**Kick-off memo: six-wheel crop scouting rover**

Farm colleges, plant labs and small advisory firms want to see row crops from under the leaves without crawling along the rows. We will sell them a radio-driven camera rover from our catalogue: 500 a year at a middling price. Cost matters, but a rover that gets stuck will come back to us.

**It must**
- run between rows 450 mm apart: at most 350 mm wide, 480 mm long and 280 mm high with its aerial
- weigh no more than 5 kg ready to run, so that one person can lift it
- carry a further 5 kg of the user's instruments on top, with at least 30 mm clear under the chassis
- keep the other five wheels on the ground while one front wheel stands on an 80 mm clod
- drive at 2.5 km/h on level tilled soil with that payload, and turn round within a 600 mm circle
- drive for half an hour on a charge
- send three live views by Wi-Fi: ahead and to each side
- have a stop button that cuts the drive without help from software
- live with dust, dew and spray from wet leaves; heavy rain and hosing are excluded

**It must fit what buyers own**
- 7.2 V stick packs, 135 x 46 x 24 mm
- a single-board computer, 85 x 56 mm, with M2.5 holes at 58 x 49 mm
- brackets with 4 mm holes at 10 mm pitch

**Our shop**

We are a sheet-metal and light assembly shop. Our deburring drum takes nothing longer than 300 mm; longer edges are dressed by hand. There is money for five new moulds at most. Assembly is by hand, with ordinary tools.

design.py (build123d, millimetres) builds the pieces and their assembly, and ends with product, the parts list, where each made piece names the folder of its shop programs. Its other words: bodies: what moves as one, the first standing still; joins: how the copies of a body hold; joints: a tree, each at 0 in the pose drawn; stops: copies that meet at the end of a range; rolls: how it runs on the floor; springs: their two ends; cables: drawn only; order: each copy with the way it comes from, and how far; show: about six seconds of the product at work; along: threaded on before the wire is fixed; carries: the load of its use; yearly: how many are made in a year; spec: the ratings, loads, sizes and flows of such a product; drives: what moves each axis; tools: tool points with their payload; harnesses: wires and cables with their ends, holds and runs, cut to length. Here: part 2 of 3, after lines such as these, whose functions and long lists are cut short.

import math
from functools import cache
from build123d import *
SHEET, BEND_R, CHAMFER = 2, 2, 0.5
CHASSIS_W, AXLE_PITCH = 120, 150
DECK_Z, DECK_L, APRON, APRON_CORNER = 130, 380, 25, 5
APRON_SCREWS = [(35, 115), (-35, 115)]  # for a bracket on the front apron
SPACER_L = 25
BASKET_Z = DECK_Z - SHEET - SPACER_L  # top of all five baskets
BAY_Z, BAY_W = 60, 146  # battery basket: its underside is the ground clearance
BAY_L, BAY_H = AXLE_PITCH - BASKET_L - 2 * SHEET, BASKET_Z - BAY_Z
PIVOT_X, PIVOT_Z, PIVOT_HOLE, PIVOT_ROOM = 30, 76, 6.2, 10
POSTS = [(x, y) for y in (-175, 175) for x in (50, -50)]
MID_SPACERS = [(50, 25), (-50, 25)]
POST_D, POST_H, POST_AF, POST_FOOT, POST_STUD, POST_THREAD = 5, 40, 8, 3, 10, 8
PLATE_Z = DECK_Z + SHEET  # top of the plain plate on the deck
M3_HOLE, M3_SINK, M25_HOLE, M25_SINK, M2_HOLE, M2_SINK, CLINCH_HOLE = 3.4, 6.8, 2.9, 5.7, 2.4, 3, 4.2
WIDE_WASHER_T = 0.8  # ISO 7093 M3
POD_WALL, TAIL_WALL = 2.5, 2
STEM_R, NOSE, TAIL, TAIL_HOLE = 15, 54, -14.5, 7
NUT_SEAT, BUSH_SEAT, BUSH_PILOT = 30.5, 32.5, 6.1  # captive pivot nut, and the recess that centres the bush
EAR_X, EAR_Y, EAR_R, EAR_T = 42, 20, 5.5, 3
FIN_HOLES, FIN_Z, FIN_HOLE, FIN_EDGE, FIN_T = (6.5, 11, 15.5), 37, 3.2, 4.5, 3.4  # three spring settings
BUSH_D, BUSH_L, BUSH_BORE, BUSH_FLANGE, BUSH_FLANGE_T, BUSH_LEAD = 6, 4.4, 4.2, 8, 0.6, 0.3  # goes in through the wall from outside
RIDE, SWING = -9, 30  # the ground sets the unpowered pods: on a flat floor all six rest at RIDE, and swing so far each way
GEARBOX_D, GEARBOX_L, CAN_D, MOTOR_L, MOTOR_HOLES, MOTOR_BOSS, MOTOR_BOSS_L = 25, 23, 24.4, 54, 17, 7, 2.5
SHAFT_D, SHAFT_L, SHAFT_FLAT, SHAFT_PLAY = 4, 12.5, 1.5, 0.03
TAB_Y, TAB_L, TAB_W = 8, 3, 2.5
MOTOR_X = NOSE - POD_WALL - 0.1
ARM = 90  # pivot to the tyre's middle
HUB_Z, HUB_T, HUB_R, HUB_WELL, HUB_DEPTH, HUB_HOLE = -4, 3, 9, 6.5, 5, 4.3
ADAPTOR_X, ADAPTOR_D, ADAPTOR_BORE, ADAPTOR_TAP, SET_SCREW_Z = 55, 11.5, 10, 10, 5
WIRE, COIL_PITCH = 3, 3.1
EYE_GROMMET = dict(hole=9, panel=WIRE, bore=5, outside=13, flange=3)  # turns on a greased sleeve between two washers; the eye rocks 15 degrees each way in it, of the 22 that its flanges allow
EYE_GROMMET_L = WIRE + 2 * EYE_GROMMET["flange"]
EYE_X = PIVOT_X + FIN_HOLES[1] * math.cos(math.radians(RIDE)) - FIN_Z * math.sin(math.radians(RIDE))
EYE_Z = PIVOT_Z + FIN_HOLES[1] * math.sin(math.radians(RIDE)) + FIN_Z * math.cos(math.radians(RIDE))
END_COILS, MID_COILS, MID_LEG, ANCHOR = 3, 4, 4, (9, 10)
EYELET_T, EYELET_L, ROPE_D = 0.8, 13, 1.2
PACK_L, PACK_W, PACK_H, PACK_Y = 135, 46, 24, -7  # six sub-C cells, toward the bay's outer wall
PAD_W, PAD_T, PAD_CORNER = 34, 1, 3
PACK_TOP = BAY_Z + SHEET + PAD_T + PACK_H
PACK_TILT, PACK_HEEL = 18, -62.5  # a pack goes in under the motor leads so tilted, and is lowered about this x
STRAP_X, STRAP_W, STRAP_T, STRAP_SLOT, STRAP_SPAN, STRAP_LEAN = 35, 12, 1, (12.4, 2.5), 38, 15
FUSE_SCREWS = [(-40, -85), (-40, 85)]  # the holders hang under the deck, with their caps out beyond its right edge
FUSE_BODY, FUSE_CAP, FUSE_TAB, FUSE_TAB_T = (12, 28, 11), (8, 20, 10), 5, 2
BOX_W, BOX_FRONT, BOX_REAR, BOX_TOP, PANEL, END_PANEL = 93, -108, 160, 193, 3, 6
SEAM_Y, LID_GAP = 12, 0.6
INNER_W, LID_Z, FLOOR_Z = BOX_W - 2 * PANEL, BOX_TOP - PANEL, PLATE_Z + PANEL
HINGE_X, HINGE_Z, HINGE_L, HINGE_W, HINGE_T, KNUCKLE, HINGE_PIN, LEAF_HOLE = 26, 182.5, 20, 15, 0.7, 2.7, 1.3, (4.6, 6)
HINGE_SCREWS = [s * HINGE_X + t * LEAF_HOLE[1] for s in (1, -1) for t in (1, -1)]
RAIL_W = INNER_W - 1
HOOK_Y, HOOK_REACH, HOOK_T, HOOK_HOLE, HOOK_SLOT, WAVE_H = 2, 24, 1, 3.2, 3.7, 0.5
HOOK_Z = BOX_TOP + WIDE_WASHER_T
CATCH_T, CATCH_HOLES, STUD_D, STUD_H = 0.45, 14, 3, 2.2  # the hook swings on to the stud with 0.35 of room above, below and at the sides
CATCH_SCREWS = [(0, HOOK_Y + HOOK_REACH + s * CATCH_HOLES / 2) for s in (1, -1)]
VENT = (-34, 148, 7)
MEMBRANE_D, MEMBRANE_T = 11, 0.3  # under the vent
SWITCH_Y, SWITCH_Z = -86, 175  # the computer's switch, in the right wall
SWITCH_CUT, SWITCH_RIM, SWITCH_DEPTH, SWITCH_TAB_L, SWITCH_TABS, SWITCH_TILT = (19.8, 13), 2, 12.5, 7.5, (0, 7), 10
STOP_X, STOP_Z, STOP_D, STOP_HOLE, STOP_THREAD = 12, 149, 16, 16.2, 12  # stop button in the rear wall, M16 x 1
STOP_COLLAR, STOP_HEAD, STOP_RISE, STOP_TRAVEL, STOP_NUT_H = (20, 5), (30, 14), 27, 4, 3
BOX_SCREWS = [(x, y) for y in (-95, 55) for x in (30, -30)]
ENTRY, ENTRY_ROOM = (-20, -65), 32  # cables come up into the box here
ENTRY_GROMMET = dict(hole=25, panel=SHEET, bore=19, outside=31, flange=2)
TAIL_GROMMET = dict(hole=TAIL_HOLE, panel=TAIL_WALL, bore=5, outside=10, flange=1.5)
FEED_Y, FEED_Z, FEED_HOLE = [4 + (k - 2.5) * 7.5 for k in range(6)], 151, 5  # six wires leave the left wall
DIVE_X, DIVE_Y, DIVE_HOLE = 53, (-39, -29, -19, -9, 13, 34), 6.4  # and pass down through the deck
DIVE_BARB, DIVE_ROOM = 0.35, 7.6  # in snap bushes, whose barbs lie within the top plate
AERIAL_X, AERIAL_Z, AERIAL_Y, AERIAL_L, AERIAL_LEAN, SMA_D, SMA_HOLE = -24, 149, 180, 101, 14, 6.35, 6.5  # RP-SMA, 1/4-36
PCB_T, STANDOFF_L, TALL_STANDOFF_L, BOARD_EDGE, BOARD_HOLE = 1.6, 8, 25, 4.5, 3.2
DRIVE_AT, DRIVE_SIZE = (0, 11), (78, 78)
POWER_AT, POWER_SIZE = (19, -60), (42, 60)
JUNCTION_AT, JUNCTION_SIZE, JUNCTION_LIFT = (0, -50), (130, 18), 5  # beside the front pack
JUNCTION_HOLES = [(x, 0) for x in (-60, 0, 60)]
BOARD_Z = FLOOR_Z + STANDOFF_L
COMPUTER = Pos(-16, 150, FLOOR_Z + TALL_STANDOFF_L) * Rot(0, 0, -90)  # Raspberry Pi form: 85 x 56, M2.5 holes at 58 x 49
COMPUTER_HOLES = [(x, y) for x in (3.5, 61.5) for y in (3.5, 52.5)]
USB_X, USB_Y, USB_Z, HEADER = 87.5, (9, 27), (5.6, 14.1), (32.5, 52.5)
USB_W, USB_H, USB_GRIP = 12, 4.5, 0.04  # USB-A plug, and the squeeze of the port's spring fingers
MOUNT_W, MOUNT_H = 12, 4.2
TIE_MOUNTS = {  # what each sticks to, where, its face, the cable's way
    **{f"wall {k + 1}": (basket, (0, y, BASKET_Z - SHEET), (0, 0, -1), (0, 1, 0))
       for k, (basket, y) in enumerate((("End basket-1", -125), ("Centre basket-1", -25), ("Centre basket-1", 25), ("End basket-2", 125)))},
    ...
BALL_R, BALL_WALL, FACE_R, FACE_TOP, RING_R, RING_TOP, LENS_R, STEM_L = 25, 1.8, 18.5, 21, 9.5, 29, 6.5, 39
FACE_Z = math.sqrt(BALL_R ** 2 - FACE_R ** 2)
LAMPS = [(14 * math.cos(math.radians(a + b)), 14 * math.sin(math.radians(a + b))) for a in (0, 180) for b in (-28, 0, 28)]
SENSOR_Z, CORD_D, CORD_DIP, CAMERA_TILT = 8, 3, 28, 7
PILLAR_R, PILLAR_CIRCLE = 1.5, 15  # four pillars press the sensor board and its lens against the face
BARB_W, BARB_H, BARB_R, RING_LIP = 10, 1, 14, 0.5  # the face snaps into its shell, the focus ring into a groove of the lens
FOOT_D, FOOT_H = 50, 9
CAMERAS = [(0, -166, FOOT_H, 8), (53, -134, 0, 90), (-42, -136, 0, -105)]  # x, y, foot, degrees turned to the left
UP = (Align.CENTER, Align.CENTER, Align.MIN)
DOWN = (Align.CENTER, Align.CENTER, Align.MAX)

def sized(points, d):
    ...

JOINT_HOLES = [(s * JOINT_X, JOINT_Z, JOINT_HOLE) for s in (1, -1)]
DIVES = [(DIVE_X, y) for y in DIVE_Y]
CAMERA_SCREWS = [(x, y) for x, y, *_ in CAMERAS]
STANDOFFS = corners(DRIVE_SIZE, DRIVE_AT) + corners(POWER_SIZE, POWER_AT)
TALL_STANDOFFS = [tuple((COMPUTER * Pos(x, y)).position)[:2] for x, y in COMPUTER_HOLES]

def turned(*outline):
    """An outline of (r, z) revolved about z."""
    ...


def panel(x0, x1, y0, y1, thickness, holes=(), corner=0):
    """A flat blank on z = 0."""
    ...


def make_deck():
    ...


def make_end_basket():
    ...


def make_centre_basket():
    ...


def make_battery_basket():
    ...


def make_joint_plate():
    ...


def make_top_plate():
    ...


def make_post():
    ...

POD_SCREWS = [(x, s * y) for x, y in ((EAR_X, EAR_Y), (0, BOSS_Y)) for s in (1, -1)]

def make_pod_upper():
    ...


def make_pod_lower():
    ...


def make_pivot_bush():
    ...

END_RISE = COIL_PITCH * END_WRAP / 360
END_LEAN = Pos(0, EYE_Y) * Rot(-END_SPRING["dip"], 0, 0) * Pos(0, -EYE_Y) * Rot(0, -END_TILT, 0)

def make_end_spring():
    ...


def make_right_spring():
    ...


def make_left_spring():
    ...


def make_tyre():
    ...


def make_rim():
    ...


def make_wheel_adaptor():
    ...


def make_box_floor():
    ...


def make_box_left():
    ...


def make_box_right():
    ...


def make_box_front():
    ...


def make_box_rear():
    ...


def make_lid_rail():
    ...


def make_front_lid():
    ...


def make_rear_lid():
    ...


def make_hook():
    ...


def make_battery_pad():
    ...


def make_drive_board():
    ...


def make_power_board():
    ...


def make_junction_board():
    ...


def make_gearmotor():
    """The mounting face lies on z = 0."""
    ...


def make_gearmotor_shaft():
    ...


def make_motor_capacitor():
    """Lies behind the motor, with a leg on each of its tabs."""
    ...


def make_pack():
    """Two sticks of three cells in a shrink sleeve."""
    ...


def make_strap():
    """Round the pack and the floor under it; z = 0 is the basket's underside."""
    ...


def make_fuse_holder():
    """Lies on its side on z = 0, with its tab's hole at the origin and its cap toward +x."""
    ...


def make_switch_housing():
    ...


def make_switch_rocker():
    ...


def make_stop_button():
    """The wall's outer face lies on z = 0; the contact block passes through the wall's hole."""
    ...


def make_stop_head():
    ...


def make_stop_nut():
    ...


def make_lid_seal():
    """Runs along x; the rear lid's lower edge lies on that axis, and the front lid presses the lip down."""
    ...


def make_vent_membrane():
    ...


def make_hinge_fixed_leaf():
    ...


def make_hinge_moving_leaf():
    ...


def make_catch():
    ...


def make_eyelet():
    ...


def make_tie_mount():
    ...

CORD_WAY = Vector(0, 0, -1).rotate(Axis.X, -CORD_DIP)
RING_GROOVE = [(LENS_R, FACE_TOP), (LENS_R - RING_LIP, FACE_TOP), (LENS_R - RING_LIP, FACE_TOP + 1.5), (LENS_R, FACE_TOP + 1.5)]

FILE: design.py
def camera_shell(z0, z1):
    with BuildPart() as shell:
        Sphere(BALL_R)
        Sphere(BALL_R - BALL_WALL, mode=Mode.SUBTRACT)
        with Locations((0, 0, z0)):
            Box(3 * BALL_R, 3 * BALL_R, z1 - z0, align=UP, mode=Mode.INTERSECT)
        add(turned((BALL_R - 0.5, 0), (BALL_R + 0.5, -1), (BALL_R + 0.5, 1)), mode=Mode.SUBTRACT)  # seam
        with Locations(Rot(CAMERA_TILT, 0, 0) * Pos(0, -BALL_R)):
            Cylinder(4, 10, rotation=(90, 0, 0), mode=Mode.SUBTRACT)
        with Locations(Plane(CORD_WAY * BALL_R, z_dir=CORD_WAY)):
            Cylinder(CORD_D / 2 + 0.2, 2, mode=Mode.SUBTRACT)
    return shell.part


def make_camera_front_shell():
    return camera_shell(0, FACE_Z)


def make_camera_rear_shell():
    with BuildPart() as shell:
        with Locations((0, 0, SENSOR_Z - PCB_T)):
            with PolarLocations(PILLAR_CIRCLE, 4, start_angle=45):
                Cylinder(PILLAR_R, 2 * BALL_R, align=DOWN)
        Sphere(BALL_R - BALL_WALL / 2, mode=Mode.INTERSECT)
        add(camera_shell(-2 * BALL_R, 0))
    return shell.part


def make_camera_face():
    with BuildPart() as face:
        with Locations((0, 0, FACE_Z)):
            Box(BARB_W, 2 * BALL_R, BARB_H, align=DOWN)
            Cylinder(BARB_R, BARB_H, align=DOWN, mode=Mode.SUBTRACT)
        Sphere(BALL_R - BALL_WALL, mode=Mode.INTERSECT)
        with BuildSketch(Plane.XZ):
            with BuildLine():
                Polyline((RING_R, FACE_TOP), (LENS_R, FACE_TOP), (LENS_R, FACE_Z), (FACE_R, FACE_Z), (FACE_R, FACE_Z + 0.8))
                RadiusArc((FACE_R, FACE_Z + 0.8), (RING_R, FACE_TOP), -BALL_R)
            make_face()
        revolve(axis=Axis.Z)
        with Locations(*LAMPS):
            Hole(1.9)
    return face.part


def make_camera_ring():
    with BuildPart() as ring:
        add(turned(*RING_GROOVE[::-1], (RING_R + 0.8, FACE_TOP), (RING_R + 0.8, FACE_TOP + 1.5), (RING_R, FACE_TOP + 2), (RING_R, RING_TOP - 0.8),
                   (RING_R - 0.8, RING_TOP), (LENS_R + 0.8, RING_TOP), (LENS_R, RING_TOP - 1)))
        with Locations((0, 0, FACE_TOP + 3)):
            with PolarLocations(RING_R + 0.2, 18):
                Cylinder(0.6, RING_TOP, align=UP, mode=Mode.SUBTRACT)  # grip for focusing
    return ring.part


def make_camera_lens():
    """M12 lens in its holder, and the six lamps beside it."""
    with BuildPart() as lens:
        add(turned((0, SENSOR_Z), (16.5, SENSOR_Z), (16.5, SENSOR_Z + 1), (RING_R, SENSOR_Z + 1), (RING_R, FACE_Z), (LENS_R, FACE_Z),
                   *RING_GROOVE, (LENS_R, RING_TOP - 1), (5.5, RING_TOP - 1), (3, RING_TOP - 3), (0, RING_TOP - 2.4)))
        with Locations(*[(x, y, SENSOR_Z) for x, y in LAMPS]):
            Cylinder(1.8, FACE_TOP - SENSOR_Z - 1.5, align=UP)
    return lens.part


def make_camera_board():
    with BuildPart() as pcb:
        with Locations((0, 0, SENSOR_Z)):
            Cylinder(math.sqrt((BALL_R - BALL_WALL) ** 2 - SENSOR_Z ** 2) - 0.05, PCB_T, align=DOWN)
        Box(2 * BALL_R, 34, 2 * BALL_R, mode=Mode.INTERSECT)
        with Locations((0, 0, SENSOR_Z - PCB_T)):
            Box(9, 9, 1.2, align=DOWN)
            with Locations((0, -12)):
                Box(9, 4, 4, align=DOWN)
    return pcb.part


def make_camera_stem():
    """The shells close round its neck, between a cup below and a collar inside."""
    pole = STEM_L - BALL_R
    with BuildPart() as stem:
        add(turned((1.5, 0), (5, 0), (5, 1.5), (4, 3), (4, pole - 3), (7, pole), (7, pole + 4.5), (0, pole + 4.5), (0, 11), (1.5, 11)))
        with BuildPart(Plane((0, 0, STEM_L), z_dir=(0, 1, 0)), mode=Mode.SUBTRACT):
            Sphere(BALL_R)
            Sphere(BALL_R - BALL_WALL, mode=Mode.SUBTRACT)
        with Locations((0, 0, pole - 1)):
            Cylinder(4, BALL_WALL + 2, align=UP)
    return stem.part


def make_camera_foot():
    r = FOOT_D / 2
    with BuildPart() as foot:
        with BuildSketch(Plane.XZ):
            with BuildLine():
                Polyline((7, FOOT_H), (M3_HOLE / 2, FOOT_H), (M3_HOLE / 2, 0), (r, 0), (r, 1.5), (r - 0.5, 2), (r, 2.5), (r, 3))  # seam above the sole
                RadiusArc((r, 3), (r - 3, 6.5), -4)
                RadiusArc((r - 3, 6.5), (7, FOOT_H), -70)
            make_face()
        revolve(axis=Axis.Z)
        with BuildSketch(Plane.XY.offset(5)):  # groove round the clip's tongue
            SlotArc(Edge.make_circle(13, start_angle=150, end_angle=390), 3)
        extrude(amount=FOOT_H, mode=Mode.SUBTRACT)
    return foot.part


def make_computer():
    return panel(0, 85, 0, 56, PCB_T, sized(COMPUTER_HOLES, 2.7), 3)


def make_computer_usb():
    with BuildPart() as stack:
        with Locations((-8.7, 0, PCB_T)):
            Box(17.4, 14.5, 16, align=UP)
        with Locations(*[(0, 0, z) for z in USB_Z]):
            Box(25, USB_W - USB_GRIP, USB_H - USB_GRIP, mode=Mode.SUBTRACT)
    return stack.part


def make_computer_jack():
    with BuildPart() as jack:
        with Locations((USB_X - 10.7, 45.75, PCB_T)):
            Box(21.4, 16, 13.5, align=UP)
        with Locations((USB_X, 45.75, PCB_T + 7)):
            Box(28, 11.8, 8.4, mode=Mode.SUBTRACT)  # RJ45
    return jack.part


def make_computer_header():
    with BuildPart() as header:
        with Locations((*HEADER, PCB_T)):
            Box(50.8, 5.08, 2.5, align=UP)
            with GridLocations(2.54, 2.54, 20, 2):
                Box(0.64, 0.64, 8.5, align=UP)
    return header.part


def make_computer_sink():
    with BuildPart() as sink:
        with Locations((29, 32.5, PCB_T)):
            Box(15, 15, 4, align=UP)
            with GridLocations(0, 2.8, 1, 6):
                Box(15, 1, 10, align=UP)
    return sink.part


def make_radio():
    """Wi-Fi stick along x from the port's mouth, with an aerial socket at its far end."""
    with BuildPart() as radio:
        with Locations((19, 0)):
            Box(38, 16, 8)
        fillet(radio.edges().filter_by(Axis.X), 2)
        Box(22, USB_W, USB_H)
        with Locations((41, 0)):
            Cylinder(SMA_D / 2, 6, rotation=(0, 90, 0))
    return radio.part


def make_aerial_socket():
    """z = 0 is the wall's inner face."""
    with BuildPart() as socket:
        with BuildSketch():
            RegularPolygon(4, 6, major_radius=False)
        extrude(amount=-2)
        Cylinder(SMA_D / 2, END_PANEL + 8, align=UP)
        Cylinder(1.6, 8, align=DOWN)
    return socket.part


def make_antenna():
    """The rod stands along z on its knuckle; the coupling nut points along -y."""
    neck = AERIAL_Y - BOX_REAR - 3
    with BuildPart() as antenna:
        add(turned((0, -5.5), (3.5, -5.5), (5, -4), (5, 20), (4.5, 21), (3.6, AERIAL_L - 12), (3.9, AERIAL_L - 11), (3.5, AERIAL_L - 2), (2, AERIAL_L), (0, AERIAL_L)))
        with Locations(Pos(0, -neck) * Rot(-90, 0, 0)):
            Cylinder(3.8, neck, align=UP)
            Cylinder(5, 10, align=UP)
            Cylinder(SMA_D / 2, 5, align=UP, mode=Mode.SUBTRACT)
    return antenna.part


# ================================================================ standard parts
HEADS = {  # head diameter, head height, key size
    ("ISO4762", 4): (7, 4, 3), ("ISO7380", 4): (7.6, 2.2, 2.5), ("ISO7380", 3): (5.7, 1.65, 2), ("ISO7380", 2.5): (4.7, 1.3, 1.5),
    ("ISO10642", 3): (6.72, 1.86, 2), ("ISO10642", 2.5): (5.6, 1.55, 1.5), ("DIN7991", 2): (3.8, 0.9, 1.3), ("ISO4026", 3): (3, 0, 1.5)}


@cache
def make_screw(standard, d, length):
    across, high, key = HEADS[standard, d]
    r, rim, tip = d / 2, across / 2, 0.12 * d
    head = {"ISO4762": [(r, 0), (rim, 0), (rim, high - 0.4), (rim - 0.4, high)],
            "ISO7380": [(r, 0), (rim, 0), (rim, 0.15 * high), (0.88 * rim, 0.5 * high), (0.68 * rim, 0.82 * high), (0.45 * rim, high)],
            "ISO4026": [(r, 0)]}.get(standard, [(r, -high), (rim, 0)])
    top = head[-1][1]
    with BuildPart() as screw:
        add(turned((0, -length), (r - tip, -length), (r, tip - length), *head, (0, top)))
        with BuildSketch(Plane.XY.offset(top)):
            RegularPolygon(key / 2, 6, major_radius=False)
        extrude(amount=-0.6 * key, mode=Mode.SUBTRACT)
    return screw.part


def make_hexagon(d, af, height, collar=0, depth=None, turn=0):
    """A nut, a lock nut with its collar, or a standoff tapped so deep from each end."""
    with BuildPart() as part:
        Cylinder(0.59 * af, height, align=UP)
        chamfer(part.edges().filter_by(GeomType.CIRCLE), 0.08 * af)
        with BuildSketch():
            RegularPolygon(af / 2, 6, major_radius=False, rotation=turn)
        extrude(amount=height, mode=Mode.INTERSECT)
        if collar:
            with Locations((0, 0, height)):
                Cone(0.47 * af, 0.4 * af, collar, align=UP)
        with Locations((0, 0, 0), (0, 0, height + collar)):
            Cylinder(d / 2, 2 * (depth or height), mode=Mode.SUBTRACT)
    return part.part


def make_washer(bore, outside, thickness):
    return turned((bore / 2, 0), (outside / 2, 0), (outside / 2, thickness), (bore / 2, thickness))


def make_feed_bush():
    bore, shank = FEED_HOLE / 2, DIVE_HOLE / 2
    with BuildPart() as bush:
        add(turned((bore, -1), (4, -1), (4, 0), (shank, 0), (shank, SHEET + 0.1), (shank + DIVE_BARB, SHEET + 0.1), (shank - 0.15, 2 * SHEET), (bore, 2 * SHEET)))
        with PolarLocations(shank, 4, start_angle=45):
            Box(DIVE_HOLE, 0.8, 2 * SHEET, align=UP, mode=Mode.SUBTRACT)
    return bush.part


def make_clinch_nut():
    return turned((1.5, -0.9), (CLINCH_HOLE / 2, -0.9), (CLINCH_HOLE / 2, 0), (3.15, 0), (3.15, 1.5), (1.5, 1.5))


def make_grommet(hole, panel, bore, outside, flange):
    """The panel's outer face lies on z = 0."""
    with BuildPart() as grommet:
        with Locations((0, 0, flange / 2), (0, 0, -panel - flange / 2)):
            Cylinder(outside / 2, flange)
        fillet(grommet.edges(), 0.4 * flange)
        Cylinder(hole / 2, panel, align=DOWN)
        Hole(bore / 2)
        fillet(grommet.edges().filter_by(GeomType.CIRCLE).filter_by(lambda e: abs(e.radius - bore / 2) < 0.01), 0.2 * flange)
    return grommet.part


# ================================================================ places
FLIP, ALONG_X = Rot(180, 0, 0), Rot(0, 90, 0)
AXLES, BAYS = (-AXLE_PITCH, 0, AXLE_PITCH), (-AXLE_PITCH / 2, AXLE_PITCH / 2)
STATIONS = [(s, y) for y in AXLES for s in (1, -1)]
NAMES = [f"{axle} {side}" for axle in ("front", "centre", "rear") for side in ("left", "right")]
TREAD_TURNED = (False, False, False, True, True, False)  # which way each tyre's chevrons point


def facing(at, way, x=None):
    """The place whose z points that way."""
    return Location(Plane(at, x_dir=x, z_dir=way))


PODS = [Pos(s * PIVOT_X, y, PIVOT_Z) * Rot(0, 0, 90 - 90 * s) * Rot(0, -RIDE, 0) for s, y in STATIONS]
MOTORS = [p * Pos(MOTOR_X, 0) * ALONG_X for p in PODS]
ADAPTORS = [p * Pos(ADAPTOR_X, 0) * ALONG_X for p in PODS]
WHEELS = [p * Pos(ARM, 0) * ALONG_X for p in PODS]
BAR_ENDS = [p * Rot(-90 * s, 0, 0) for p in PODS for s in (1, -1)]
SPRING_SIDES = [-1 if y > 0 else 1 for _, y in STATIONS]
PINS = [facing((s * EYE_X, y, EYE_Z), (0, way, 0), (-s, 0, 0)) for (s, y), way in zip(STATIONS, SPRING_SIDES)]
ANCHORS = [Pos(s * ANCHOR[0], ANCHOR[1], BASKET_Z) for s in (1, -1)]
EYE_SEATS = [face * Pos(0, 0, WIDE_WASHER_T) for face in [p * Pos(0, 0, FIN_T / 2) for p in PINS] + ANCHORS]
SEAMS = [(bay + s * (BAY_L + SHEET) / 2, -s) for bay in BAYS for s in (-1, 1)]  # middle of each joint plate, and the way into its bay
BOLTS = [facing((x, y, z), (0, way, 0), (1, 0, 0)) for y, way in SEAMS for x, z, _ in JOINT_HOLES]
APRON_PLACES = [facing((x, -DECK_L / 2, z), (0, -1, 0), (1, 0, 0)) for x, z in APRON_SCREWS]
TRAYS = [Pos(0, y, BAY_Z) * Rot(0, 0, turn) for y, turn in zip(BAYS, (0, 180))]
PACKS = [tray * Pos(0, PACK_Y) for tray in TRAYS]
JUNCTION_POSTS = [Pos(*JUNCTION_AT, BAY_Z) * Pos(x, y) for x, y in JUNCTION_HOLES]
FUSES = [Pos(x, y, DECK_Z - SHEET) * Rot(0, 180, 0) for x, y in FUSE_SCREWS]
SWITCH = facing((-BOX_W / 2, SWITCH_Y, SWITCH_Z), (-1, 0, 0), (0, 1, 0))
STOP = facing((STOP_X, BOX_REAR, STOP_Z), (0, 1, 0), (1, 0, 0))
BOX_ENDS = [facing((0, y, HINGE_Z), (0, way, 0), (-way, 0, 0)) for y, way in ((BOX_FRONT, -1), (BOX_REAR, 1))]
HINGES = [end * Pos(s * HINGE_X, 0) * Rot(0, 0, 90) for end in BOX_ENDS for s in (1, -1)]
BALLS = [Pos(x, y, PLATE_Z + foot + STEM_L) * Rot(0, 0, turn) * Rot(90 - CAMERA_TILT, 0, 0) for x, y, foot, turn in CAMERAS]
MOUNTS = [facing(*place) for _, *place in TIE_MOUNTS.values()]
RADIO = COMPUTER * Pos(USB_X, USB_Y[0], USB_Z[1])
BULKHEAD = facing((AERIAL_X, BOX_REAR - END_PANEL, AERIAL_Z), (0, 1, 0), (1, 0, 0))

if __name__ == "__main__":
    def each(piece, places, z=0, turn=Location()):
        return [place * Pos(0, 0, z) * turn * piece for place in places]

    def spots(points):
        return [Pos(x, y) for x, y in points]

    m3_lock, m4_lock = make_hexagon(3, 5.5, 2.4, 1.6), make_hexagon(4, 7, 3.2, 1.8)
    m3_washer, wide_washer = make_washer(3.2, 7, 0.5), make_washer(3.2, 9, WIDE_WASHER_T)
    assembly = Compound(children=[
        Pos(0, 0, BASKET_Z) * make_centre_basket(),  # Centre basket-1
        *each(make_end_basket(), [Pos(0, AXLES[0]), Pos(0, AXLES[2]) * Rot(0, 0, 180)], BASKET_Z),  # End basket
        *each(make_battery_basket(), TRAYS),  # Battery basket
        *each(make_joint_plate(), spots((0, y + SHEET / 2) for y, _ in SEAMS), BASKET_Z, Rot(90, 0, 0)),  # Joint plate
        *each(make_screw("ISO4762", 4, 12), BOLTS, 1.5 * SHEET),  # Joint screw
        *each(m4_lock, BOLTS, -1.5 * SHEET, FLIP),  # Joint nut
        *each(make_hexagon(3, 5.5, SPACER_L, depth=8, turn=30), spots(POSTS + MID_SPACERS), BASKET_Z),  # Spacer
        *each(make_screw("ISO7380", 3, 8), spots(POSTS + MID_SPACERS), BASKET_Z - SHEET, FLIP),  # Spacer screw
        Pos(0, 0, DECK_Z) * make_deck(),  # Deck-1
        *each(make_screw("ISO10642", 3, 10), spots(MID_SPACERS), PLATE_Z - 0.04),  # Deck screw
        *each(make_screw("ISO7380", 3, 8), APRON_PLACES),  # Apron screw
        *each(m3_lock, APRON_PLACES, -SHEET, FLIP),  # Apron nut
        *each(make_clinch_nut(), spots(BOX_SCREWS), DECK_Z - SHEET, FLIP),  # Clinch nut
        Pos(*ENTRY, DECK_Z) * make_grommet(**ENTRY_GROMMET),  # Deck grommet-1
        *each(make_feed_bush(), spots(DIVES), DECK_Z - SHEET),  # Feed bush
        Pos(0, 0, DECK_Z) * make_top_plate(),  # Top plate-1
        *each(make_post(), spots(POSTS), PLATE_Z),  # Post

        *each(make_pod_upper(), PODS),  # Pod upper
        *each(make_pod_lower(), PODS, 0, FLIP),  # Pod lower
        *each(make_screw("ISO7380", 3, 12), [p * Pos(x, y) for p in PODS for x, y in POD_SCREWS], EAR_T),  # Pod screw
        *each(m3_lock, [p * Pos(x, y) for p in PODS for x, y in POD_SCREWS], -EAR_T, FLIP),  # Pod nut
        *each(make_gearmotor(), MOTORS),  # Gearmotor
        *each(make_gearmotor_shaft(), MOTORS),  # Gearmotor shaft
        *each(make_motor_capacitor(), MOTORS, -MOTOR_L - TAB_L / 2),  # Motor capacitor
        *each(make_screw("ISO7380", 3, 6), [p * Pos(NOSE, s * MOTOR_HOLES / 2) * ALONG_X for p in PODS for s in (1, -1)]),  # Motor screw
        *each(make_grommet(**TAIL_GROMMET), [p * ALONG_X for p in PODS], TAIL + TAIL_WALL),  # Pod grommet
        *each(m4_lock, BAR_ENDS, NUT_SEAT - 0.03, FLIP),  # Pivot nut
        *each(make_pivot_bush(), BAR_ENDS, BUSH_SEAT + BUSH_L, FLIP),  # Pivot bush
        *each(make_screw("ISO7380", 4, 12), BAR_ENDS, BUSH_SEAT + BUSH_L),  # Pivot screw

        *each(make_end_spring(), [Pos(0, y, EYE_Z) * Rot(0, 0, turn) * END_LEAN for y, turn in ((AXLES[0], 0), (AXLES[2], 180))], END_RISE / 2),  # End spring
        Pos(0, 0, EYE_Z) * make_left_spring(),  # Left spring-1
        Pos(0, 0, EYE_Z) * make_right_spring(),  # Right spring-1
        *each(make_grommet(**EYE_GROMMET), EYE_SEATS, (EYE_GROMMET_L + WIRE) / 2),  # Eye grommet
        *each(make_washer(3.1, EYE_GROMMET["bore"], EYE_GROMMET_L), EYE_SEATS),  # Eye sleeve
        *each(wide_washer, EYE_SEATS, EYE_GROMMET_L),  # Eye washer
        *each(wide_washer, EYE_SEATS, -WIDE_WASHER_T),  # Eye washer
        *each(make_screw("ISO7380", 3, 20), EYE_SEATS[:6], EYE_GROMMET_L + WIDE_WASHER_T),  # Eye screw
        *each(make_screw("ISO7380", 3, 18), EYE_SEATS[6:], EYE_GROMMET_L + WIDE_WASHER_T),  # Anchor screw
        *each(m3_lock, PINS, -FIN_T / 2 - EYELET_T, FLIP),  # Eye nut
        *each(m3_lock, ANCHORS, -SHEET, FLIP),  # Eye nut
        *each(make_eyelet(), PINS, -FIN_T / 2, FLIP),  # Cable eyelet

        *each(make_wheel_adaptor(), ADAPTORS),  # Wheel adaptor
        *each(make_screw("ISO4026", 3, 4), [a * Pos(0, y, SET_SCREW_Z) * Rot(turn, 0, 0) for a in ADAPTORS for y, turn in ((SHAFT_FLAT, -90), ((SHAFT_PLAY - SHAFT_D) / 2, 90))], 4),  # Set screw
        *each(make_rim(), WHEELS),  # Rim
        *each(make_tyre(), [w * Rot(180 * turned_round, 0, 0) for w, turned_round in zip(WHEELS, TREAD_TURNED)]),  # Tyre
        *each(make_washer(4.3, 9, 0.8), WHEELS, HUB_Z + HUB_T),  # Wheel washer
        *each(make_screw("ISO4762", 4, 12), WHEELS, HUB_Z + HUB_T + 0.8),  # Wheel screw

        Pos(*JUNCTION_AT, BAY_Z + SHEET + JUNCTION_LIFT) * make_junction_board(),  # Junction board-1
        *each(make_washer(3.2, 6, JUNCTION_LIFT), JUNCTION_POSTS, SHEET),  # Junction spacer
        *each(make_screw("ISO7380", 3, 14), JUNCTION_POSTS, 0, FLIP),  # Junction screw
        *each(m3_lock, JUNCTION_POSTS, SHEET + JUNCTION_LIFT + PCB_T),  # Junction nut
        *each(make_battery_pad(), PACKS, SHEET),  # Battery pad
        PACKS[0] * Pos(0, 0, SHEET + PAD_T) * make_pack(),  # Front pack-1
        PACKS[1] * Pos(0, 0, SHEET + PAD_T) * make_pack(),  # Rear pack-1
        *each(make_strap(), [pack * Pos(s * STRAP_X, 0) for pack in PACKS for s in (1, -1)]),  # Strap
        FUSES[0] * make_fuse_holder(),  # Computer fuse-1
        FUSES[1] * make_fuse_holder(),  # Drive fuse-1
        *each(make_screw("ISO10642", 3, 12), spots(FUSE_SCREWS), PLATE_Z - 0.04),  # Holder screw
        *each(m3_lock, FUSES, FUSE_TAB_T),  # Holder nut
        *each(make_tie_mount(), MOUNTS),  # Tie mount

        Pos(0, 0, PLATE_Z) * make_box_floor(),  # Box floor-1
        facing((INNER_W / 2, 0, PLATE_Z), (1, 0, 0), (0, 1, 0)) * make_box_left(),  # Box left-1
        facing((-BOX_W / 2, 0, PLATE_Z), (1, 0, 0), (0, 1, 0)) * make_box_right(),  # Box right-1
        BOX_ENDS[0] * Pos(0, 0, -END_PANEL) * make_box_front(),  # Box front-1
        BOX_ENDS[1] * Pos(0, 0, -END_PANEL) * make_box_rear(),  # Box rear-1
        *each(m3_washer, spots(BOX_SCREWS), FLOOR_Z),  # Box washer
        *each(make_screw("ISO7380", 3, 10), spots(BOX_SCREWS), FLOOR_Z + 0.5),  # Box screw
        SWITCH * make_switch_housing(),  # Switch-1
        SWITCH * make_switch_rocker(),  # Switch rocker-1
        STOP * make_stop_button(),  # Stop button-1
        STOP * make_stop_head(),  # Stop head-1
        STOP * Pos(0, 0, -END_PANEL) * FLIP * make_stop_nut(),  # Stop nut-1
        Pos(0, 0, LID_Z) * make_front_lid(),  # Front lid-1
        Pos(0, 0, LID_Z) * make_rear_lid(),  # Rear lid-1
        Pos(0, SEAM_Y + LID_GAP / 2, LID_Z) * make_lid_seal(),  # Lid seal-1
        Pos(*VENT[:2], LID_Z) * make_vent_membrane(),  # Vent membrane-1
        *each(make_lid_rail(), BOX_ENDS, -END_PANEL),  # Lid rail
        *each(make_hinge_fixed_leaf(), HINGES),  # Hinge fixed leaf
        *each(make_hinge_moving_leaf(), HINGES),  # Hinge moving leaf
        *each(make_screw("DIN7991", 2, 6), [end * Pos(x, s * LEAF_HOLE[0]) for s in (1, -1) for end in BOX_ENDS for x in HINGE_SCREWS], HINGE_T),  # Hinge screw
        Pos(0, HOOK_Y, HOOK_Z) * Rot(0, 0, 180) * make_hook(),  # Hook-1
        Pos(0, HOOK_Y, BOX_TOP) * wide_washer,  # Hook washer-1
        Pos(0, HOOK_Y, HOOK_Z + HOOK_T) * make_washer(3.2, 6, WAVE_H),  # Wave washer-1
        Pos(0, HOOK_Y, HOOK_Z + HOOK_T + WAVE_H) * make_screw("ISO7380", 3, 12),  # Hook screw-1
        Pos(0, HOOK_Y, LID_Z) * FLIP * wide_washer,  # Hook washer-2
        Pos(0, HOOK_Y, LID_Z - WIDE_WASHER_T) * FLIP * m3_lock,  # Hook nut-1
        Pos(0, HOOK_Y + HOOK_REACH, BOX_TOP) * make_catch(),  # Catch-1
        *each(make_screw("DIN7991", 2, 6), spots(CATCH_SCREWS), BOX_TOP + CATCH_T),  # Catch screw
        *each(make_hexagon(2, 4, 1.6), spots(CATCH_SCREWS), LID_Z, FLIP),  # Catch nut

        *each(make_hexagon(3, 5.5, STANDOFF_L, turn=30), spots(STANDOFFS), FLOOR_Z),  # Standoff
        *each(make_screw("ISO10642", 3, 6), spots(STANDOFFS), PLATE_Z + 0.04, FLIP),  # Floor screw
        *each(make_screw("ISO7380", 3, 6), spots(STANDOFFS), BOARD_Z + PCB_T),  # Board screw
        Pos(*DRIVE_AT, BOARD_Z) * make_drive_board(),  # Drive board-1
        Pos(*POWER_AT, BOARD_Z) * make_power_board(),  # Power board-1
        *each(make_hexagon(2.5, 5, TALL_STANDOFF_L, depth=7), spots(TALL_STANDOFFS), FLOOR_Z),  # Tall standoff
        *each(make_screw("ISO10642", 2.5, 8), spots(TALL_STANDOFFS), PLATE_Z + 0.05, FLIP),  # Small floor screw
        *each(make_screw("ISO7380", 2.5, 6), [COMPUTER * Pos(x, y) for x, y in COMPUTER_HOLES], PCB_T),  # Computer screw
        COMPUTER * make_computer(),  # Computer-1
        *each(make_computer_usb(), [COMPUTER * Pos(USB_X, y) for y in USB_Y]),  # Computer USB
        COMPUTER * make_computer_jack(),  # Computer jack-1
        COMPUTER * make_computer_header(),  # Computer header-1
        COMPUTER * make_computer_sink(),  # Computer heat sink-1
        RADIO * make_radio(),  # Radio-1
        BULKHEAD * make_aerial_socket(),  # Antenna socket-1
        BULKHEAD * Pos(0, 0, END_PANEL) * make_hexagon(SMA_D, 8, 2),  # Antenna nut-1
        Pos(AERIAL_X, AERIAL_Y, AERIAL_Z) * Rot(0, -AERIAL_LEAN, 0) * make_antenna(),  # Antenna-1

        *each(make_camera_front_shell(), BALLS),  # Camera front shell
        *each(make_camera_rear_shell(), BALLS),  # Camera rear shell
        *each(make_camera_face(), BALLS),  # Camera face
        *each(make_camera_ring(), BALLS),  # Camera focus ring
        *each(make_camera_lens(), BALLS),  # Camera lens
        *each(make_camera_board(), BALLS),  # Camera board
        *each(make_camera_stem(), [Pos(x, y, foot) for x, y, foot, _ in CAMERAS], PLATE_Z),  # Camera stem
        Pos(*CAMERA_SCREWS[0], PLATE_Z) * make_camera_foot(),  # Camera foot-1
        *each(make_screw("ISO7380", 3, 20), spots(CAMERA_SCREWS[:1]), DECK_Z - SHEET, FLIP),  # Foot screw
        *each(make_screw("ISO7380", 3, 12), spots(CAMERA_SCREWS[1:]), DECK_Z - SHEET, FLIP),  # Camera screw
    ])


# ================================================================ product
def point(place, x=0, y=0, z=0):
    return [round(v, 3) for v in (place * Pos(x, y, z)).position]


def way(place, x=0, y=0, z=0):
    return [round(v, 5) for v in (place * Pos(x, y, z)).position - place.position]


def some(name, k=0, count=1):
    """The k-th set of so many copies."""
    return [f"{name}-{k * count + n + 1}" for n in range(count)]


def one(name, k=0):
    return f"{name}-{k + 1}"


def put(copies, side=None, travel=20, **more):
    step = {"put": [copies] if isinstance(copies, str) else copies, **more}
    return {**step, "from": side, "travel": travel} if side else step


def stick_mounts(*carriers):
    return [put(one("Tie mount", k), list(face), 10) for k, (on, _, face, _) in enumerate(TIE_MOUNTS.values()) if on in carriers]


def thread(male, d, pitch, start, end):
    return {"male": male, "d": d, "pitch": pitch, "from": start, "to": end}


def made(name, material, finish, **more):
    return {name: {"folder": name.lower().replace(" ", "_"), "material": material, "finish": finish, **more}}


def bought(name, sold_as, material, finish, grams, **more):
    return {name: {"bought": sold_as, "material": material, "finish": finish, "grams": grams, **more}}


ABOVE, BELOW = [0, 0, 1], [0, 0, -1]
ALUMINIUM, LIME = "aluminium 5052-H32", "#a4e22c plastic"
GEARMOTOR = "gear motor 25 mm, 75:1 steel spur gearbox, 6 V (7.5 V at most), 160 rpm, 1.08 N m and 6.6 A stalled at 7.2 V"
WEBCAM = "USB ball webcam 50 mm with six lamps, stem and lead, 5 V 0.15 A"
SBC = "single-board computer 85 x 56, four USB ports, 5 V 4 W"
STOP_SWITCH = "emergency stop button 16 mm, 30 mm mushroom head, twist release, 1 NC, 24 V DC 1 A, IP65, for panels to 6 mm"
ROCKER = "splash-proof rectangular rocker switch 21 x 15, 1-pole, 12 V DC 20 A, for panels to 3 mm"
HINGE = "brass friction hinge 20 x 15 x 0.7, torque 30 N mm, 2 screws a leaf, 0.6 kg a pair"

# Every screw that goes into metal and has no lock nut is bought with a nylon locking patch, which is not drawn
STANDARD = {
    "ISO4762 M4x12": ["Joint screw", "Wheel screw"], "ISO7380 M4x12": ["Pivot screw"], "ISO7380 M3x6": ["Motor screw", "Board screw"],
    "ISO7380 M3x8": ["Spacer screw", "Apron screw"], "ISO7380 M3x10": ["Box screw"], "ISO7380 M3x12": ["Pod screw", "Camera screw"],
    "ISO7380 M3x14": ["Junction screw"], "ISO7380 M3x18": ["Anchor screw"], "ISO7380 M3x20": ["Eye screw", "Foot screw"], "ISO7380 M2.5x6": ["Computer screw"],
    "ISO10642 M3x6": ["Floor screw"], "ISO10642 M3x10": ["Deck screw"], "ISO10642 M3x12": ["Holder screw"], "ISO10642 M2.5x8": ["Small floor screw"], "ISO4026 M3x4": ["Set screw"],
    "ISO10511 M4": ["Joint nut", "Pivot nut"], "ISO10511 M3": ["Pod nut", "Eye nut", "Junction nut", "Holder nut", "Hook nut", "Apron nut"], "ISO4032 M2": ["Catch nut"],
    "ISO7089 M3": ["Box washer"], "ISO7089 M4": ["Wheel washer"], "CLINCH M3": ["Clinch nut"]}
CAMERA_PARTS = {"Camera front shell": ("ABS", "black plastic", 8), "Camera rear shell": ("ABS", "black plastic", 10), "Camera face": ("ABS", "#c9ccd0 plastic", 4),
                "Camera focus ring": ("ABS", "#8d9298 plastic", 2), "Camera lens": ("PC", "black plastic", 9), "Camera board": ("FR4", "dark green plastic", 9)}
COMPUTER_PARTS = ["Computer-1", *some("Computer USB", 0, 2), "Computer jack-1", "Computer header-1", "Computer heat sink-1"]
FUSE_HOLDERS = ["Computer fuse-1", "Drive fuse-1"]
STICK_PACKS = ["Front pack-1", "Rear pack-1"]
PANELS = ["Box floor", "Box left", "Box right", "Box front", "Box rear", "Lid rail", "Front lid", "Rear lid"]

pieces = {name: entry for some_pieces in [
    *[made(name, ALUMINIUM, "aluminium") for name in ("Centre basket", "End basket", "Battery basket", "Deck", "Top plate")],
    made("Joint plate", "acetal (POM)", "black plastic"),
    made("Post", "alloy steel 42CrMo4", "zinc steel", threads=[thread(True, 3, 0.5, [0, 0, -POST_STUD], [0, 0, POST_THREAD - POST_STUD])]),
    *[made(name, "PA6-GF30", "black plastic") for name in ("Pod upper", "Pod lower")],
    *[made(name, "brass C360", "brass") for name in ("Pivot bush", "Wheel adaptor")],
    *[made(name, "spring steel", "nickel") for name in ("End spring", "Left spring", "Right spring")],
    made("Rim", "ABS", "chrome"),
    made("Tyre", "rubber NR", "black rubber"),
    *[made(name, "ASA", LIME) for name in PANELS],
    made("Hook", "brass C260", "#4d4224 paint"),
    made("Battery pad", "foam", "black foam"),
    *[made(name, "FR4", "green plastic") for name in ("Drive board", "Power board", "Junction board")],
    {name: {"bought": size, "finish": "stainless steel"} for size, names in STANDARD.items() for name in names},
    *[bought(name, "countersunk socket screw DIN 7991 M2x6", "brass", "#5c5030 paint", 0.18, threads=[thread(True, 2, 0.4, [0, 0, -0.9], [0, 0, -6])]) for name in ("Hinge screw", "Catch screw")],
    *[bought(name, f"hexagon standoff M{d} x {length}, female-female, {af} across flats, brass", "brass", "nickel", grams,
             threads=[thread(False, d, pitch, [0, 0, 0], [0, 0, depth]), thread(False, d, pitch, [0, 0, length], [0, 0, length - depth])])
      for name, d, pitch, af, length, depth, grams in (("Spacer", 3, 0.5, 5.5, SPACER_L, 8, 4.8), ("Tall standoff", 2.5, 0.45, 5, TALL_STANDOFF_L, 7, 4))],
    bought("Standoff", f"hexagon standoff M3 x {STANDOFF_L}, tapped through, 5.5 across flats, brass", "brass", "nickel", 1.3, threads=[thread(False, 3, 0.5, [0, 0, 0], [0, 0, STANDOFF_L])]),
    bought("Gearmotor", GEARMOTOR, "steel", "zinc steel", 88, threads=[thread(False, 3, 0.5, [0, s * MOTOR_HOLES / 2, 0], [0, s * MOTOR_HOLES / 2, -6]) for s in (1, -1)]),
    bought("Gearmotor shaft", GEARMOTOR, "steel", "steel", 1.7),
    bought("Motor capacitor", "ceramic disc capacitor 100 nF 50 V", "ceramic", "#c87a2c plastic", 0.15),
    bought("Pod grommet", "rubber grommet for a 7 mm hole, 7 x 5, 2 mm panel", "rubber", "black rubber", 0.2),
    bought("Eye grommet", "rubber damping grommet 9 x 5, groove 3, 80 Shore A", "rubber", "black rubber", 0.9),
    bought("Eye sleeve", "spacer sleeve 3.1 x 5 x 9", "brass", "nickel", 0.9),
    *[bought(name, "wide washer 3.2 x 9 x 0.8, ISO 7093", "stainless steel", "stainless steel", 0.35) for name in ("Eye washer", "Hook washer")],
    bought("Deck grommet", "rubber grommet for a 25 mm hole, 25 x 19, 2 mm panel", "rubber", "black rubber", 2.7),
    bought("Feed bush", "nylon snap bush for a 6.4 mm hole in a 2 mm panel, bore 5", "pa66", "black plastic", 0.1),
    bought("Cable eyelet", "crimp eyelet M3 for 1.2 mm wire rope", "stainless steel", "stainless steel", 0.6),
    bought("Junction spacer", f"nylon spacer sleeve 3.2 x 6 x {JUNCTION_LIFT}", "pa66", "black plastic", 0.12),
    *[bought(name, f"NiMH stick pack, six sub-C cells, 7.2 V {charge} mAh, 40 A, with an XT60 lead", "steel", "#23262b plastic", grams)
      for name, charge, grams in (("Front pack", 3600, 350), ("Rear pack", 5000, 430))],
    bought("Tie mount", "self-adhesive tie mount 12 x 12", "pa66", "black plastic", 0.25),
    bought("Strap", "hook-and-loop strap 12 x 200", "fabric", "black fabric", 2),
    *[bought(name, f"mini blade fuse {amps} A in a holder with leads, cap and tab, 32 V", "PVC", "black plastic", 9) for name, amps in (("Computer fuse", 5), ("Drive fuse", 30))],
    bought("Switch", ROCKER, "pa66", "black plastic", 3),
    bought("Switch rocker", ROCKER, "pa66", "black plastic", 1),
    bought("Stop button", STOP_SWITCH, "pa66", "yellow plastic", 8, threads=[thread(True, STOP_D, 1, [0, 0, 0], [0, 0, -STOP_THREAD])]),
    bought("Stop head", STOP_SWITCH, "pa66", "red plastic", 7),
    bought("Stop nut", "fixing ring M16 x 1 for a panel switch", "pa66", "black plastic", 0.4, threads=[thread(False, STOP_D, 1, [0, 0, 0], [0, 0, STOP_NUT_H])]),
    bought("Lid seal", f"self-adhesive EPDM lip strip 9.5 x 1.5, cut {RAIL_W} long", "rubber EPDM", "black rubber", 1.4),
    bought("Vent membrane", f"self-adhesive vent patch {MEMBRANE_D} mm, water-repellent polyester mesh, IP65", "fabric", "dark grey fabric", 0.03),
    bought("Hinge fixed leaf", HINGE, "brass", "#5c5030 paint", 1.4),
    bought("Hinge moving leaf", HINGE, "brass", "#5c5030 paint", 1),
    {"Hook screw": {"bought": "ISO7380 M3x12", "finish": "blackened steel"}},
    bought("Wave washer", "wave spring washer 3.2 x 6 x 0.4, one wave, 0.65 mm free, 100 N at 0.5 mm", "stainless spring steel", "blackened steel", 0.06),
    bought("Catch", "stud plate for a box hook, 20 x 10", "brass", "#4d4224 paint", 1),
    bought("Computer", SBC, "FR4", "green plastic", 22),
    bought("Computer USB", SBC, "steel", "nickel", 6),
    bought("Computer jack", SBC, "steel", "nickel", 6),
    bought("Computer header", SBC, "PBT", "black plastic", 3),
    bought("Computer heat sink", SBC, "aluminium", "aluminium", 4),
    bought("Radio", "USB Wi-Fi stick 2.4 GHz with RP-SMA socket, 5 V 0.3 A", "ABS", "black plastic", 9),
    bought("Antenna socket", "RP-SMA bulkhead socket on an RG178 pigtail", "brass", "gold", 3, threads=[thread(True, SMA_D, 0.706, [0, 0, 0], [0, 0, END_PANEL + 8])]),
    bought("Antenna nut", "panel nut 1/4-36, 8 across flats", "brass", "gold", 0.4, threads=[thread(False, SMA_D, 0.706, [0, 0, 0], [0, 0, 2])]),
    bought("Antenna", "2.4 GHz rod antenna 2 dBi, RP-SMA elbow", "ABS", "black plastic", 9,
           threads=[thread(False, SMA_D, 0.706, [0, BOX_REAR + 3 - AERIAL_Y, 0], [0, BOX_REAR + 8 - AERIAL_Y, 0])]),
    *[bought(name, WEBCAM, *entry) for name, entry in CAMERA_PARTS.items()],
    bought("Camera stem", WEBCAM, "ABS", "black plastic", 3, threads=[thread(False, 3, 0.5, [0, 0, 0], [0, 0, 11])]),
    bought("Camera foot", "round webcam foot 50 mm", "ABS", "black plastic", 18),
] for name, entry in some_pieces.items()}

bodies, joins, joints, stops, order = {"frame": ["Centre basket-1"]}, [], [], [], []

joins += [[one("Tie mount", k), on, "glue"] for k, (on, *_) in enumerate(TIE_MOUNTS.values())]

# Pods and wheels
# A pod droops where the ground falls away
# A pod reaches its droop stop only while its partner stands higher, as the travel cable ties the two
for k, (name, pod, (side, _)) in enumerate(zip(NAMES, PODS, STATIONS)):
    counts = {"Pod upper": 1, "Pod lower": 1, "Pod screw": 4, "Pod nut": 4, "Gearmotor": 1, "Motor capacitor": 1, "Motor screw": 2, "Pod grommet": 1, "Pivot nut": 2, "Pivot bush": 2,
              "Pivot screw": 2, "Eye grommet": 1, "Eye sleeve": 1, "Eye washer": 1, "Eye screw": 1, "Eye nut": 1, "Cable eyelet": 1}
    bodies[f"{name} pod"] = [c for piece, n in counts.items() for c in some(piece, k, n)] + [one("Eye washer", k + len(EYE_SEATS))]
    bodies[f"{name} wheel"] = [one(piece, k) for piece in ("Gearmotor shaft", "Wheel adaptor", "Rim", "Tyre", "Wheel washer", "Wheel screw")] + some("Set screw", k, 2)
    joins += [[one("Tyre", k), one("Rim", k), "glue"], [one("Motor capacitor", k), one("Gearmotor", k), "solder"]]
    joints.append({"name": f"{name} swing", "type": "hinge", "on": "frame", "moves": f"{name} pod", "at": point(pod), "axis": [0, -side, 0], "range": [-SWING, SWING],
                   "holds_by": "load", "lifted": True})
    joints.append({"name": f"{name} wheel", "type": "hinge", "on": f"{name} pod", "moves": f"{name} wheel", "at": point(MOTORS[k]), "axis": way(pod, x=side)})
    stops += [{"joint": f"{name} swing", "at": at, "between": [one("Pod upper", k), ("End basket-1", "Centre basket-1", "End basket-2")[k // 2]]} for at in (-SWING, SWING)]
    up, out = way(pod, z=1), way(pod, x=1)
    order.append({"group": f"{name} pod", "steps": [
        put(one("Pod lower", k)), put([one("Gearmotor", k), one("Gearmotor shaft", k)], up, 30), put(one("Motor capacitor", k), up),
        put([one("Pod grommet", k), *some("Pivot nut", k, 2)], up),
        put(one("Pod upper", k), up, 30), put(some("Pod nut", k, 4), way(pod, z=-1)), put(some("Pod screw", k, 4), up), put(some("Motor screw", k, 2), out),
        put(one("Wheel adaptor", k), out), put(one("Set screw", 2 * k), way(pod, y=1), 10), put(one("Set screw", 2 * k + 1), way(pod, y=-1), 10)]})

# Axles: each is built up in its basket. The pivot screws clamp the pods' plastic: they are tightened to 1 N m only, and their lock nuts hold them.
# The end springs reach over the packs and go on after them. To change a pack, a finger tips the coil up 5 on its grommets.
end_springing = []
for n, (axle, basket, spacers) in enumerate((("front", "End basket-1", 0), ("centre", "Centre basket-1", 2), ("rear", "End basket-2", 1))):
    pair, behind = (2 * n, 2 * n + 1), [0, SPRING_SIDES[2 * n], 0]
    before = [-v for v in behind]
    steps = [put(basket), *stick_mounts(basket)]
    for k in pair:
        steps += [put(f"@{NAMES[k]} pod", BELOW, 70), *[put(one(part, e), way(BAR_ENDS[e], z=1)) for part in ("Pivot bush", "Pivot screw") for e in (2 * k, 2 * k + 1)]]
    springs = [("Left spring-1", (2, 6)), ("Right spring-1", (3, 7))] if axle == "centre" else [(one("End spring", spacers), pair)]
    springing, screw_way = (steps, dict(side=behind, travel=17)) if axle == "centre" else (end_springing, dict(path=[[28 * v for v in behind], [0, 0, 25]]))
    for spring, eyes in springs:
        order.append({"group": f"{spring} with grommets", "steps": [put(spring), *[put(one(part, e), way(EYE_SEATS[e], z=-1), 12) for part in ("Eye grommet", "Eye sleeve") for e in eyes]]})
        springing += [*[put(one("Eye washer", e + len(EYE_SEATS)), way(EYE_SEATS[e], z=1), 8) for e in eyes], put(f"@{spring} with grommets", ABOVE, 40)]
    springing += [put(some("Eye washer", n, 2), behind, 8), put(some("Eye screw", n, 2), **screw_way)]
    if axle == "centre":
        springing += [put(some("Eye washer", 3, 2), ABOVE), put(some("Anchor screw", 0, 2), ABOVE, 30), put(some("Eye nut", 3, 2), BELOW, 45)]
    springing += [put(some("Cable eyelet", n, 2), before, 10), put(some("Eye nut", n, 2), before, 9)]
    steps += [put(some("Spacer", spacers, 2), ABOVE), put(some("Spacer screw", spacers, 2), BELOW, 45)]
    order.append({"group": f"{axle} axle", "steps": steps})

# Chassis: bays on the centre axle, then the end axles
order.append(put("@centre axle"))
for k, (axle, out, inner, outer) in enumerate((("front", -1, 1, 0), ("rear", 1, 2, 3))):
    junction = [put(some("Junction screw", 0, 3), BELOW), put(some("Junction spacer", 0, 3), ABOVE, 45),
                put("Junction board-1", path=[[0, 0, 10], [0, -8, 0], [0, 0, 35]]), put(some("Junction nut", 0, 3), ABOVE, 45)]
    order.append({"group": f"{axle} bay", "steps": [put(one("Battery basket", k)), put(one("Battery pad", k), ABOVE, 45)]})
    for seam, group in ((inner, "bay"), (outer, "axle")):
        into = SEAMS[seam][1]
        order += [put(one("Joint plate", seam), [0, out, 0]), put(f"@{axle} {group}", [0, out, 0], 30),
                  put(some("Joint screw", seam, 2), [0, into, 0], 15), put(some("Joint nut", seam, 2), [0, -into, 0], 7)]
    tilted = {"at": [PACK_HEEL, BAYS[k], PACK_TOP], "axis": [0, -1, 0], "angle": PACK_TILT}
    order += [*junction * (axle == "front"), put(STICK_PACKS[k], way(Rot(0, -PACK_TILT, 0), x=1), BAY_W, turn=tilted), put(some("Strap", k, 2), in_place="threaded")]
    joins.append([one("Battery pad", k), one("Battery basket", k), "glue"])
    joins += [[strap, STICK_PACKS[k], "tie"] for strap in some("Strap", k, 2)]  # closed by hook and loop
order += end_springing

# Deck, top plate, cameras and box come off as one, by four posts, two screws and the plugs of two packs and two feeds. Charging and fuses need none of that.
joins += [[nut, "Deck-1", "press"] for nut in some("Clinch nut", 0, 4)]  # the sheet flows into their knurl and undercut
joins += [[bush, "Deck-1", "snap"] for bush in some("Feed bush", 0, 6)]
joins.append(["Radio-1", "Computer USB-1", "press"])  # plugged in, and held by the port's spring fingers
joins += [[part, "Computer-1", "glue" if "sink" in part else "solder"] for part in COMPUTER_PARTS[1:]]
joins += [[one(wall), "Box floor-1", "glue"] for wall in PANELS[1:5]] + [[one(side), one(end), "glue"] for side in PANELS[1:3] for end in PANELS[3:5]]
hinging = []
for k, wall in enumerate(BOX_ENDS):
    out = way(wall, z=1)
    hinging += [*[put([one("Hinge fixed leaf", h), one("Hinge moving leaf", h)], out) for h in (2 * k, 2 * k + 1)], put(some("Hinge screw", k + 2, 4), out),
                put(one("Lid rail", k), ABOVE), put(some("Hinge screw", k, 4), out)]
order += [
    {"group": "deck", "steps": [
        put("Deck-1"), put(some("Clinch nut", 0, 4), BELOW, 30), put("Deck grommet-1", ABOVE), put(some("Feed bush", 0, 6), BELOW), *stick_mounts("Deck-1"),
        put("Top plate-1", ABOVE), put(some("Holder screw", 0, 2), ABOVE), put(FUSE_HOLDERS, BELOW), put(some("Holder nut", 0, 2), BELOW),
        put(some("Apron screw", 0, 2), [0, -1, 0]), put(some("Apron nut", 0, 2), [0, 1, 0]), *stick_mounts("Top plate-1"),
        put("Camera foot-1", ABOVE), *[put([one(part, k) for part in (*CAMERA_PARTS, "Camera stem")], ABOVE, 90) for k in (1, 2, 0)],
        put(["Foot screw-1", *some("Camera screw", 0, 2)], BELOW, 25)]},
    put("@deck", ABOVE, 40), put(some("Deck screw", 0, 2), ABOVE), put(some("Post", 0, 4), ABOVE),
    {"group": "box", "steps": [
        put("Box floor-1"), put("Box front-1", [0, -1, 0]), put("Box rear-1", [0, 1, 0]), put("Box left-1", [1, 0, 0]), put("Box right-1", [-1, 0, 0]),
        *hinging, put("Antenna socket-1", [0, -1, 0]), put("Antenna nut-1", [0, 1, 0]),
        put(["Switch-1", "Switch rocker-1"], [-1, 0, 0], 22), put(["Stop button-1", "Stop head-1"], [0, 1, 0], 35), put("Stop nut-1", [0, -1, 0], 30),
        put(some("Standoff", 0, 8) + some("Tall standoff", 0, 4), ABOVE, 60), put(some("Floor screw", 0, 8) + some("Small floor screw", 0, 4), BELOW),
        put(["Drive board-1", "Power board-1"], ABOVE, 50), put(some("Board screw", 0, 8), ABOVE, 50),
        put(COMPUTER_PARTS, ABOVE, 40), put(some("Computer screw", 0, 4), ABOVE, 40), *stick_mounts("Box left-1", "Box right-1")]},
    put("@box", ABOVE, 80), put(some("Box washer", 0, 4), ABOVE, 60), put(some("Box screw", 0, 4), ABOVE, 70), put("Radio-1", [0, -1, 0], 15)]

joins.append(["Switch-1", "Box right-1", "snap"])
bodies.update({"computer switch": ["Switch rocker-1"], "stop button": ["Stop head-1"]})
joints += [{"name": "computer switch", "type": "hinge", "on": "frame", "moves": "computer switch", "at": point(SWITCH, z=SWITCH_RIM / 2), "axis": way(SWITCH, y=1),
            "range": [0, 2 * SWITCH_TILT], "holds_by": ["Switch-1", "Switch rocker-1"]},
           {"name": "stop button", "type": "slide", "on": "frame", "moves": "stop button", "at": point(STOP), "axis": way(STOP, z=-1),
            "range": [0, STOP_TRAVEL], "holds_by": ["Stop button-1", "Stop head-1"]}]
stops += [{"joint": "stop button", "at": at, "between": ["Stop head-1", "Stop button-1"]} for at in (0, STOP_TRAVEL)]

# Lids: each is bonded to its rail in place, and the hook ties the two together. The front one opens first, as far as a camera, and the rear one as far as the antenna.
# Their hinges hold them at any angle: 60 N mm a pair, against 26 and 37 of weight.
LID_OPEN, LID_AJAR, HOOK_SHUT, HOOK_BACK = (60, 94), 30, -90, 255.5
LID_FITTINGS = ([put("Hook washer-1", ABOVE), put("Hook-1", ABOVE), put("Wave washer-1", ABOVE), put("Hook screw-1", ABOVE), put("Hook washer-2", BELOW), put("Hook nut-1", BELOW)],
                [put("Catch-1", ABOVE), put(some("Catch screw", 0, 2), ABOVE), put(some("Catch nut", 0, 2), BELOW), put(["Lid seal-1", "Vent membrane-1"], BELOW)])
joins += [["Lid seal-1", "Rear lid-1", "glue"], ["Vent membrane-1", "Rear lid-1", "glue"]]
for k, (name, lid, rest) in enumerate((("front lid", "Front lid-1", "Camera rear shell-2"), ("rear lid", "Rear lid-1", "Antenna-1"))):
    bodies[name] = [lid, one("Lid rail", k), *some("Hinge moving leaf", k, 2), *some("Hinge screw", k, 4), *[c for step in LID_FITTINGS[k] for c in step["put"] if c != "Hook-1"]]
    joins.append([one("Lid rail", k), lid, "glue"])
    joints.append({"name": name, "type": "hinge", "on": "frame", "moves": name, "at": point(BOX_ENDS[k], z=KNUCKLE / 2), "axis": way(BOX_ENDS[k], x=1),
                   "range": [0, LID_OPEN[k]], "holds_by": [one("Hinge fixed leaf", 2 * k), one("Hinge moving leaf", 2 * k)], **({"after": {"front lid": LID_AJAR}} if k else {})})
    stops += [{"joint": name, "at": 0, "between": [lid, "Box left-1"]}, {"joint": name, "at": LID_OPEN[k], "between": [lid, rest]}]
    order.append({"group": name, "steps": [put(lid), *LID_FITTINGS[k]]})
order += [put("@rear lid", ABOVE, 40), put("@front lid", ABOVE, 40)]
bodies["hook"] = ["Hook-1"]
joints.append({"name": "hook", "type": "hinge", "on": "front lid", "moves": "hook", "at": [0, HOOK_Y, HOOK_Z + HOOK_T / 2], "axis": ABOVE, "range": [HOOK_SHUT, HOOK_BACK],
               "holds_by": ["Wave washer-1", "Hook-1"]})
stops += [{"joint": "hook", "at": angle, "between": ["Hook-1", "Catch-1"]} for angle in (HOOK_SHUT, HOOK_BACK)]
order.append(put("Antenna-1", [0, 1, 0]))

for k, name in enumerate(NAMES):
    out = way(WHEELS[k], z=1)
    order += [{"group": f"{name} wheel", "steps": [put(one("Rim", k)), put(one("Tyre", k), out, 60)]},
              put(f"@{name} wheel", out, 35), put(one("Wheel washer", k), out, 35), put(one("Wheel screw", k), out, 45)]

# Wiring: six wires leave the left wall and the camera cables loop over the deck's edge
LEFT, RIGHT, AHEAD, ASTERN = [1, 0, 0], [-1, 0, 0], [0, -1, 0], [0, 1, 0]
CHASSIS_DONE, BOX_ON = "Strap-4", "Box screw-1"
LEAD_RISE, LEAD_Z = 20, PACK_TOP + 6  # a pack's lead slants out of its sleeve, and lies so high
MOTOR_AMPS, SIDE_AMPS, CHARGE_AMPS, HEAVY = 3, 14, 3, "2.5 mm2"  # what a motor's PTC fuse, a bridge and the charger pass without end


def end(on, by, at, out, **more):
    return {"on": on, "by": by, "at": at, "out": out, **more}


def tie(mount, bundle):
    k = list(TIE_MOUNTS).index(mount)
    return {"tie": one("Tie mount", k), "at": point(MOUNTS[k], z=MOUNT_H + bundle / 2), "along": way(MOUNTS[k], x=1)}


def harness(name, after, ends, runs, holds=None, **conductors):
    return {"name": name, "after": after, "ends": ends, "holds": holds or {}, "runs": runs, **conductors}
